We need a 2 mL screw-cap sample tube that stands up on its own. Our lab customers put a sample in, spin it, freeze it and often fly it to another site. They want one tube for all of that. It has to take 2 mL of watery sample, and that fill must be able to freeze without forcing the tube open. The contents should be visible from outside. The last 10 µL should still stand at least 1 mm deep, within reach of an ordinary 200 µL pipette tip (50 mm long, 7 mm across at its widest).

It must work in the kit labs already own. Rotor and rack holes are 11.0 to 11.6 mm across, at least 40 mm deep and as close as 13.5 mm centre to centre. The tube mustn't drop out of reach in them. Freezer boxes have 50 mm of clear height. Plan for 17,000 x g in 45° fixed-angle rotors. For air freight it must hold a 95 kPa pressure difference without leaking. Storage goes down to -196 °C in nitrogen vapour, and some labs autoclave at 121 °C with the cap loose. We'll sell it gamma sterilised at about 25 kGy, and people wipe it with 70% ethanol or bleach. Gloved fingers should close it in no more than 1.5 turns, with no more than 0.2 N·m.

We expect 5 million a year, thrown away after use. Factory cost should stay under 25 US cents, closed and bagged, before sterilising. We have a toolroom, milling and turning, moulding presses and a clean assembly room. Nearby suppliers do extrusion, blow moulding, die cutting, rubber, sheet metal, printing and packaging.

## Design

**What the sample and the rotor ask for**

- Ice takes about 9% more room than water, so 2.00 mL becomes 2.18 mL. That volume should fit below anything that reaches into the mouth.
- A full tube weighs about 3.75 g: 1.75 g of tube and 2 g of water. At 17,000 x g it pulls with 0.00375 × 166,770 = 625 N, of which 625 × cos 45° = 442 N runs along the tube.
- The liquid is about 27 mm deep along the pull. It presses on the lower end with 1000 × 166,770 × 0.027 = 4.5 MPa.
- The 11.0 mm hole limits the barrel, the 13.5 mm spacing limits the cap and the 50 mm box limits the height.

**Floor, foot and barrel**

1. **A conical floor, 90° included, with a 1.5 mm tip radius.** In a bore of about Ø8.4 mm, 10 µL stands 0.2 mm deep on a flat floor and 0.9 mm in a hemisphere. Both miss the 1 mm asked. In this cone it stands 1.5 mm deep. A 60° cone with the same tip would be deeper still, but it costs about 0.065 mL and leaves 2.13 mL below the cap's plug, too little for the ice.

2. **The wall runs on down as a hollow skirt.** A separate clip-on foot means another 5 million mouldings and an assembly step, which the cost aim argues against. A solid foot would be over 4 mm thick at its edge against a 1.09 mm barrel, and would sink and cool slowly. The skirt is 1.05 mm thick at the foot and 1.18 mm at its root. The gate pad on the cone ends 0.2 mm above the bench, so the tube stands on the skirt.

3. **Barrel Ø10.8 mm at its shoulder, Ø10.5 mm at the foot.** The bore runs from Ø8.7 mm at the mouth to Ø8.36 mm at the cone. Both have 0.25° of draft, so the wall stays 1.09 mm up to the shoulder. A barrel 0.4 mm slimmer would have a 0.88 mm wall, and the spin would load it with 4.5 × 4.18 / 0.88 = 21 MPa instead of 17 MPa. Ø10.8 mm still passes the 11.0 mm hole. Just under the collar the barrel narrows to a Ø10.4 mm waist, which leaves room for the collar's rounded root. The cone's wall is 1.1 mm, because the liquid presses hardest there.

4. **Medical polypropylene for tube and cap.** It is translucent, stands 121 °C, and resists ethanol and bleach. The grade must be stabilised for gamma. One plastic for both means they shrink together in the freezer.

**Hanging in a hole of unknown depth**

5. **A Ø12.7 × 1.4 mm collar, its underside 37 mm above the foot.** Holes are at least 40 mm deep, so the foot hangs clear and the cap stays in reach. The alternative is to let the cap's edge rest on the hole. The rotor would then push the cap off its seal, and the thread would carry about 405 N (all but the cap's own pull) on about 13 mm² of flank, or 31 MPa, past polypropylene's yield of about 30 MPa. The collar bears on 21 mm² in the widest hole: 442 / 21 = 21 MPa. Its lower edge stays square to keep that area.

**Closing and sealing**

6. **A separate silicone washer between rim and roof.** A plastic plug wedged in the bore would save a piece. Its grip would depend on two hard diameters that creep under steady load, and I won't rest the freight requirement on that. The washer is 1 mm thick and is squeezed to 0.8 mm, which is 20%. It fills about 73% of its groove, or 80% with the thread's ridge counted, so it has room to spread.

7. **The washer is the only stop.** The closed cap's edge stays 0.8 mm above the collar, so the closing force always reaches the seal. I estimate that force at 25 N. A 95 kPa difference over the rim's full Ø9.9 mm pushes with 0.095 × 77 = 7.3 N.

8. **A two-start thread, 2 mm pitch, 4 mm lead, 0.4 mm deep.** It engages over 2.5 mm, which is 0.63 turns, and finding a start adds at most half a turn. A single start would need 1.25 turns and up to one more to find it, past the 1.5 allowed. The longer lead costs about 0.01 N·m. The cap's ridges have crests at Ø10.5 mm, and the washer, about Ø10.1 mm once stretched on, passes them. At 0.6 mm deep the crests would come in to Ø10.1 mm and rub it, and the neck's wall would drop from 0.8 to 0.6 mm.

9. **A hollow plug, Ø8.3 × 2.5 mm, under the roof.** It holds the washer by 0.3 mm of stretch, so no glue is needed. It enters the mouth with 0.2 mm of clearance all round and keeps splashes off the washer. It tapers to Ø7.9 mm, smaller than the washer's Ø8 mm hole, to lead the washer on.

10. **Cap Ø13.1 × 7.8 mm.** This leaves 0.4 mm between centred neighbours at 13.5 mm. The wall has 48 fine upright ribs for gloved fingers. Capped height is 47 mm.

**Making 5 million**

- **Tube: injection moulding, gated at the cone's tip.** The melt runs evenly up round the core and leaves no weld line. Two splits form the neck thread, the collar and the waist under it. The core forms the rim, so no parting line crosses the sealing face. The small draft needs polished steel.
- **Cap: injection moulding, gated in the middle of the recessed top.** The thread's ridges run out at the roof so that the core can unscrew, while the ribs keep the cap from turning in the cavity.
- **Gates:** a hot runner suits the cost aim. With cold sprues, two stubs per product would have to be cut off. Each gate mark is a 0.3 mm dimple with a full wall behind it.
- **Washer: compression moulding, parted at mid height.** Flash stays off both sealing faces. At 0.95 mm wide, the ring is too narrow for a steel-rule die.
- **Bought parts:** bags, printed with the nitrogen warning given below, and the washer, moulded to drawing by a rubber supplier.

**Putting it together**

1. Let tubes and caps cool to size; wash and dry the washers.
2. Push a washer up over the plug until it lies on the roof.
3. Check by camera that exactly one washer lies flat.
4. Hold the tube and screw the cap on to a set torque.
5. Leak-test samples, bag and sterilise.

**Check against the brief**

| Target | Verdict |
|---|---|
| 2 mL fill | Met: 2.19 mL to the plug's end |
| Room to freeze | Not yet shown: 2.18 mL of ice against 2.30 mL closed, but only 2.19 mL below the plug, all before the tube shrinks in the cold. The squeezed air pushes on the cap with about 12 N; sealing to be tested |
| Contents visible | Met: translucent wall |
| Last 10 µL at least 1 mm deep | Met: 1.5 mm |
| Pipette tip reaches | Met: 42.4 mm deep, bore at least Ø8.36 mm down to the cone |
| Stands by itself | Met: on a Ø10.5 mm skirt |
| Holes 11.0 to 11.6 mm, 40 mm deep | Met: Ø10.8 mm passes, the Ø12.7 mm collar doesn't |
| 13.5 mm spacing | Met: Ø13.1 mm; caps may touch when tubes lean in wide holes |
| 50 mm box | Met: 47 mm |
| 17,000 x g at 45° | To be tested |
| 95 kPa | To be tested: 7.3 N, or about 19 N with a full fill frozen, against an estimated 25 N |
| -196 °C vapour, 121 °C, gamma, wiping | To be tested |
| At most 1.5 turns | Met: at most 2.5 / 4 + 0.5 = 1.13 turns, finding a start included |
| At most 0.2 N·m | To be tested: about 0.15 N·m estimated |
| Under 25 cents | Not costed: mouldings, washer, assembly and bag still have to be priced. Served by the one-piece skirt, the unglued washer and hot-runner gating |

**Weak spots still open**

- Spin margin is small. Hoop stress low in the barrel is 4.5 × 4.18 / 1.09 = 17 MPa, and the blend into the cone sees more, against a yield of about 30 MPa. The 0.88 mm waist carries up to 442 / 26.4 = 17 MPa along the tube, plus bending from the collar. The peaks at blend and waist must be worked out before release. A still thicker wall would take sample volume or the barrel's last 0.2 mm of clearance in the hole. A split tube can spray an infectious sample, so full, gamma sterilised tubes must be spun beyond 17,000 x g to find where they split. If sum or spin shows too little strength, the wall must thicken inwards and the tube grow taller to keep its volume; the 50 mm box leaves 3 mm.
- Ice from a full fill ends only about 0.01 mL short of the plug, and the tube's own shrinkage uses that up: 40 K of cooling, to -20 °C, takes about 40 × 3 × 0.0001 = 1.2%, or 0.026 mL. The plug must be shortened to suit the coldest storage; each millimetre frees about 0.06 mL.
- Silicone and polypropylene both turn stiff in nitrogen vapour. If the seal leaks there when tested, the washer's material or squeeze must change. The tube isn't meant to be submerged in the liquid. Liquid that seeps in can burst it on warming, and no screw cap surely keeps it out, so every bag says: "Nitrogen vapour only. Never submerge in liquid nitrogen: the tube can burst on warming."

The barrel and waist hold up release until they have passed their spin, and the plug until it clears the ice.

design.py (build123d, millimetres) builds the pieces and their assembly, and ends with product, the parts list, where each made piece names the folder of its shop programs. Its other words: bodies: what moves as one, the first standing still; joins: how the copies of a body hold; joints: a tree, each at 0 in the pose drawn; holds_by: the pair that keeps a setting, or hand, or load; stops: copies that meet at the end of a range; order: each copy with the way it comes from, and how far; show: about six seconds of the product at work; comes_out: pulls right out; tube: a soft hose that may be pinched shut; yearly: how many are made in a year; spec: the ratings, loads, sizes and flows of such a product; lead: screwed in along its way.

FILE: design.py
"""2 mL skirted screw-cap tube: a PP tube, a PP cap and a silicone seal washer."""
from math import radians, sin, tan

from build123d import *


HEIGHT = 47
EDGE_R = 0.2
# Tube and cap are gated on the axis at their closed ends; each gate mark is a dimple with a full wall behind it
DIMPLE_D, DIMPLE_H = 1, 0.3

# Tube. The barrel passes the 11.0 rotor hole for 1.5/2 mL tubes (tube 2, screw-cap kind); the collar hangs on it.
TUBE_H = 44
BARREL_D, SHOULDER_Z = 10.8, 35.4  # widest at the shoulder, for a wall that stands the spin
DRAFT = 0.25  # of barrel and bore alike, in polished steel, so that the wall is even
COLLAR_D, COLLAR_Z, COLLAR_H = 12.7, 37, 1.4
WAIST_D, WAIST_Z = 10.4, 35.8  # between shoulder and collar, with room for the collar's rounded root
MOUTH_D = 8.7  # 2 mL stands clear of the plug and has room to freeze
MOUTH_LEAD = 0.1  # no more, to leave the sealing face whole
RIM_D, NOSE_H = 9.9, 0.5  # flat sealing face on a short nose, which widens to the thread's root and centres the cap
CONE_ANGLE, CONE_R = 45, 1.5  # the floor's half angle, and its blends at the tip and into the bore
FLOOR = 1.1  # the cone's wall: the spin presses most here
PAD_D, PAD_Z = 2, 0.2  # gate pad on the cone's tip, clear of the bench
SKIRT_D, SKIRT_DRAFT, ROOT_R = 8.4, 2, 0.3  # inside of the skirt

# The cap has two half-round ridges; the neck's grooves fit them with THREAD_PLAY on the diameter, which comes off the neck.
# With two starts, one is never more than half a turn away.
THREAD_D, PITCH, STARTS, TURNS = 11.3, 2, 2, 0.625
THREAD_DEPTH, THREAD_PLAY = 0.4, 0.2  # shallow, to spare the rim and the washer's seat

# Seal washer, 60 Shore A, as moulded. Stretched onto the plug it is 10.1 across and passes the thread's crests freely;
# squeezed it is 10.5 across and fills 80% of its groove, the thread's ridge counted.
SEAL_OD, SEAL_ID, SEAL_H, SEAL_R = 9.9, 8, 1, 0.1  # its flat section and free size
SQUEEZE = 0.2  # between rim and roof, set by the closing torque

# Cap
CAP_D, CAP_H = 13.1, 7.8
WALL_D, WALL_DRAFT = 12.7, 1
BAND_H = 0.6
RECESS_D, RECESS_H, RECESS_DRAFT = 11.4, 1.5, 2
RIB_R, RIB_END_R, RIB_TOP = 0.15, 0.1, 6.8
RIBS, RIB_STEP = 24, 6.75  # in each of two fields, which leave two plain panels
PLUG_D, PLUG_H = 8.3, 2.5  # a splash lip that runs clear of the mouth; the washer alone seals
PLUG_TIP_D = 7.9  # below the washer's seat it tapers, to lead the washer on and let drops run back
PLUG_BORE, PLUG_DRAFT = 6.8, 1
BOSS_D = 3  # under the roof, behind the dimple
CAP_MOUTH_D = 12.1  # lead-in inside the band
CAP_TURN = -7
CAP_LIFT = 8

LEAD = STARTS * PITCH
FOOT_D = BARREL_D - 2 * SHOULDER_Z * tan(radians(DRAFT))
CAP_Z = HEIGHT - CAP_H
COLLAR_TOP = COLLAR_Z + COLLAR_H
SEAL_Z = TUBE_H - SQUEEZE
TIP_Z = PAD_Z + DIMPLE_H
ROOT_D = THREAD_D - THREAD_PLAY - 2 * THREAD_DEPTH  # of the neck; the cap's crests are THREAD_PLAY wider
THREAD_TOP = TUBE_H - NOSE_H
# Heights on the cap, from its lower edge
ROOF_Z = SEAL_Z + SEAL_H - CAP_Z
RECESS_Z = CAP_H - RECESS_H
CAP_THREAD_Z = THREAD_TOP - TURNS * LEAD - CAP_Z

# The neck's grooves run out onto the nose, which is no wider than their root, so the cap's crests enter freely.
# The cap's ridges run out at the roof, so its core unscrews.
THREAD = {"d": THREAD_D, "pitch": PITCH, "starts": STARTS, "depth": THREAD_DEPTH, "play": THREAD_PLAY}
NECK_THREAD = {**THREAD, "male": True, "from": [0, 0, THREAD_TOP], "to": [0, 0, CAP_Z]}
CAP_THREAD = {**THREAD, "male": False, "from": [0, 0, CAP_THREAD_Z], "to": [0, 0, ROOF_Z]}


def corners(sketch, *points):
    """The sketch's corners nearest to the given (radius, height) points."""
    return [sketch.vertices().sort_by_distance(p)[0] for p in points]


def both_sides(points):
    """A half section and its mirror image across the axis."""
    return [*points, *[(-r, z) for r, z in reversed(points) if r]]


def make_tube():
    cone, taper, draft = radians(CONE_ANGLE), radians(DRAFT), radians(SKIRT_DRAFT)
    centre_z = TIP_Z + FLOOR + CONE_R  # of the round tip
    inner_apex = (0, centre_z - CONE_R / sin(cone))
    outer_apex = (0, centre_z - (CONE_R + FLOOR) / sin(cone))
    bore_z = (MOUTH_D / 2 - TUBE_H * tan(taper) + inner_apex[1] * tan(cone)) / (tan(cone) - tan(taper))
    bore_end = (MOUTH_D / 2 - (TUBE_H - bore_z) * tan(taper), bore_z)  # where cone and bore meet
    root_z = (SKIRT_D / 2 + outer_apex[1] * tan(cone)) / (tan(cone) + tan(draft))
    root = (SKIRT_D / 2 - root_z * tan(draft), root_z)  # where cone and skirt meet
    with BuildPart() as tube:
        # Barrel, waist, collar and neck
        with BuildSketch(Plane.XZ) as outside:
            Polygon((0, 0), (FOOT_D / 2, 0), (BARREL_D / 2, SHOULDER_Z), (WAIST_D / 2, WAIST_Z), (WAIST_D / 2, COLLAR_Z),
                    (COLLAR_D / 2, COLLAR_Z), (COLLAR_D / 2, COLLAR_TOP),
                    (THREAD_D / 2, COLLAR_TOP), (THREAD_D / 2, THREAD_TOP), (ROOT_D / 2, THREAD_TOP), (RIM_D / 2, TUBE_H), (0, TUBE_H),
                    align=None)
            # Round the foot, the waist and the collar; its lower edge stays square, to bear on the rotor with its whole width
            fillet(corners(outside, (FOOT_D / 2, 0), (BARREL_D / 2, SHOULDER_Z), (WAIST_D / 2, WAIST_Z), (WAIST_D / 2, COLLAR_Z),
                           (COLLAR_D / 2, COLLAR_TOP), (THREAD_D / 2, COLLAR_TOP)), EDGE_R)
        revolve(axis=Axis.Z)
        # Bore and conical floor
        with BuildSketch(Plane.XZ) as bore:
            Polygon(*both_sides([inner_apex, bore_end, (MOUTH_D / 2, TUBE_H - MOUTH_LEAD), (MOUTH_D / 2 + MOUTH_LEAD, TUBE_H)]), align=None)
            fillet(corners(bore, inner_apex, bore_end), CONE_R)
            split(bisect_by=Plane.YZ)
        revolve(axis=Axis.Z, mode=Mode.SUBTRACT)
        # Hollow between cone and skirt, open underneath
        with BuildSketch(Plane.XZ) as hollow:
            Polygon(*both_sides([outer_apex, root, (SKIRT_D / 2, 0), (SKIRT_D / 2, -1)])[::-1], align=None)
            fillet(corners(hollow, outer_apex), CONE_R + FLOOR)
            fillet(corners(hollow, root), ROOT_R)
            split(bisect_by=Plane.YZ)
        revolve(axis=Axis.Z, mode=Mode.SUBTRACT)
        # Gate pad and its dimple
        with BuildSketch(Plane.XZ):
            Polygon((0, TIP_Z), (DIMPLE_D / 2, PAD_Z), (PAD_D / 2, PAD_Z), (PAD_D / 2, TIP_Z + FLOOR / 2), (0, TIP_Z + FLOOR / 2), align=None)
        revolve(axis=Axis.Z)
    return tube.part


def make_cap():
    top = (WALL_D / 2 - (CAP_H - BAND_H) * tan(radians(WALL_DRAFT)), CAP_H)
    recess = (RECESS_D / 2 - RECESS_H * tan(radians(RECESS_DRAFT)), RECESS_Z)
    plug_z = ROOF_Z - PLUG_H
    # One grip rib: half round, leaning with the wall, its foot sunk in the band
    with BuildPart() as rib:
        with BuildSketch(Plane.XZ) as outline:
            with Locations((0, -EDGE_R)):
                Rectangle(RIB_R, RIB_TOP - BAND_H + EDGE_R, align=Align.MIN)
            fillet(corners(outline, (RIB_R, RIB_TOP)), RIB_END_R)
        revolve(axis=Axis.Z)
    with BuildPart() as cap:
        # Roof, plug, seal groove, threaded wall, band and recessed top
        with BuildSketch(Plane.XZ) as section:
            Polygon((0, ROOF_Z - DIMPLE_H), (BOSS_D / 2, ROOF_Z), (PLUG_BORE / 2, ROOF_Z),
                    (PLUG_BORE / 2 + PLUG_H * tan(radians(PLUG_DRAFT)), plug_z),
                    (PLUG_TIP_D / 2, plug_z), (PLUG_D / 2, ROOF_Z - SEAL_H), (PLUG_D / 2, ROOF_Z),
                    (THREAD_D / 2, ROOF_Z), (THREAD_D / 2, BAND_H), (CAP_MOUTH_D / 2, 0),
                    (CAP_D / 2, 0), (CAP_D / 2, BAND_H), (WALL_D / 2, BAND_H), top,
                    (RECESS_D / 2, CAP_H), recess, (DIMPLE_D / 2, RECESS_Z), (0, RECESS_Z - DIMPLE_H), align=None)
            fillet(corners(section, top, recess, *[(d / 2, ROOF_Z) for d in (PLUG_BORE, PLUG_D, THREAD_D)]), EDGE_R)
        revolve(axis=Axis.Z)
        # Two fields of ribs
        for side in (0, 180):
            with PolarLocations(WALL_D / 2, RIBS, side - (RIBS - 1) * RIB_STEP / 2, RIBS * RIB_STEP):
                add(Location((0, 0, BAND_H), (0, -WALL_DRAFT, 0)) * rib.part)
    return cap.part


def make_seal_washer():
    with BuildPart() as washer:
        with BuildSketch():
            Circle(SEAL_OD / 2)
            Circle(SEAL_ID / 2, mode=Mode.SUBTRACT)
        extrude(amount=SEAL_H)
        fillet(washer.edges().filter_by(GeomType.CIRCLE), SEAL_R)
    return washer.part


if __name__ == "__main__":
    assembly = Compound(children=[
        Location((0, 0, 0)) * make_tube(),  # Tube-1
        Location((0, 0, CAP_Z), (0, 0, CAP_TURN)) * make_cap(),  # Cap-1
        Location((0, 0, SEAL_Z)) * make_seal_washer(),  # Seal washer-1
    ])

# The cap's turn from tight, in degrees
SEATED = 360 * SQUEEZE / LEAD  # the washer leaves the rim
OPEN = 360 * TURNS  # the thread lets go
CLEAR = 360 * CAP_LIFT / LEAD  # the loose cap is lifted clear of the neck
CAP_GRIP = [WALL_D / 2, 0, CAP_Z + CAP_H / 2]
BARREL_GRIP = [BARREL_D / 2, 0, TUBE_H * 2 / 3]
RUBS = [["Seal washer-1", "Tube-1"], ["Cap-1", "Tube-1"]]

product = {
    "name": "2 mL skirted screw-cap tube",
    "yearly": 5000000,
    "pieces": {
        # Natural PP is translucent, and milky in the cap
        "Tube": {"folder": "tube", "material": "PP medical", "finish": "clear", "threads": [NECK_THREAD]},
        "Cap": {"folder": "cap", "material": "PP medical", "finish": "clear", "threads": [CAP_THREAD]},
        "Seal washer": {"folder": "seal_washer", "material": "silicone", "finish": "#c0285a rubber"},
    },
    "bodies": {"tube": ["Tube-1"], "cap": ["Cap-1", "Seal washer-1"]},
    "joins": [["Seal washer-1", "Cap-1", "press"]],  # it holds by its own stretch
    "joints": [{"name": "cap", "type": "screw", "on": "tube", "moves": "cap", "at": [0, 0, TUBE_H], "axis": [0, 0, 1], "pitch": LEAD,
                "range": [0, CLEAR], "comes_out": True, "holds_by": ["Seal washer-1", "Tube-1"]}],
    "stops": [{"joint": "cap", "at": 0, "between": ["Seal washer-1", "Tube-1"]}],
    "order": [{"put": ["Tube-1"]},
              {"group": "cap", "steps": [{"put": ["Cap-1"]}, {"put": ["Seal washer-1"], "from": [0, 0, -1], "travel": CAP_H}]},
              {"put": ["@cap"], "path": [[0, 0, TURNS * LEAD], [0, 0, CAP_LIFT - TURNS * LEAD]], "lead": LEAD, "at": [0, 0, TUBE_H]}],
    "show": [{"move": {"cap": OPEN}, "seconds": 1.5}, {"move": {"cap": CLEAR}, "seconds": 1.5},
             {"move": {"cap": OPEN}, "seconds": 1.5}, {"move": {"cap": 0}, "seconds": 1.5}],
    "spec": {
        "size": [CAP_D, CAP_D, HEIGHT], "grams": 1.75,
        "mates": [["Tube-1", "tube 2"]],
        "wetted": ["Tube-1", "Cap-1", "Seal washer-1"], "meets": ["water", "ethanol", "bleach", "autoclave"],
        "range_c": [-196, 121], "bar": 0.95, "rcf": 17000,  # -196 holds in nitrogen vapour, not submerged
        "loads": [{"in": "Tube-1", "bar": 0.95}, {"joint": "cap", "newton_metres": 0.2}],
        "acts": [
            {"act": "lift", "mate": "bench", "from": 0, "to": 50, "grip": "Tube-1", "at": BARREL_GRIP, "by": ["weight"],
             "curve": [[0, 0.017], [50, 0.017]], "source": "worked"},
            {"act": "screw cap open", "joint": "cap", "from": 0, "to": OPEN, "grip": "Cap-1", "at": CAP_GRIP, "hold": "Tube-1", "by": RUBS,
             "curve": [[0, 0], [2, 70], [SEATED, 1], [OPEN, 1]], "source": "worked"},
            {"act": "take the loose cap off the neck", "mate": "tube neck", "from": 0, "to": 5, "grip": "Cap-1", "at": CAP_GRIP,
             "hold": "Tube-1", "by": ["weight"], "curve": [[0, 0.003], [5, 0.003]], "source": "worked"},
            {"act": "pipette down to the floor", "mate": "tip 200", "from": 0, "to": TUBE_H - TIP_Z - FLOOR, "grip": "Tube-1", "at": BARREL_GRIP,
             "by": ["nothing: the tip passes freely"], "curve": [[0, 0], [TUBE_H - TIP_Z - FLOOR, 0]], "source": "worked"},
            {"act": "set the loose cap on the neck", "mate": "tube neck", "from": 5, "to": 0, "grip": "Cap-1", "at": CAP_GRIP,
             "hold": "Tube-1", "by": ["the thread's start"], "curve": [[5, 0], [0.2, 0], [0, 2]], "source": "usual value"},
            {"act": "screw cap close", "joint": "cap", "from": OPEN, "to": 0, "grip": "Cap-1", "at": CAP_GRIP, "hold": "Tube-1", "by": RUBS,
             "curve": [[OPEN, 1], [SEATED, 1], [0, 150]], "source": "worked"},
            {"act": "tube from hole", "mate": "tube 2 hole", "from": 0, "to": COLLAR_Z, "grip": "Cap-1", "at": CAP_GRIP,
             "hold": "rack", "by": ["weight"], "curve": [[0, 0.017], [COLLAR_Z, 0.017]], "source": "worked"},
        ],
    },
}
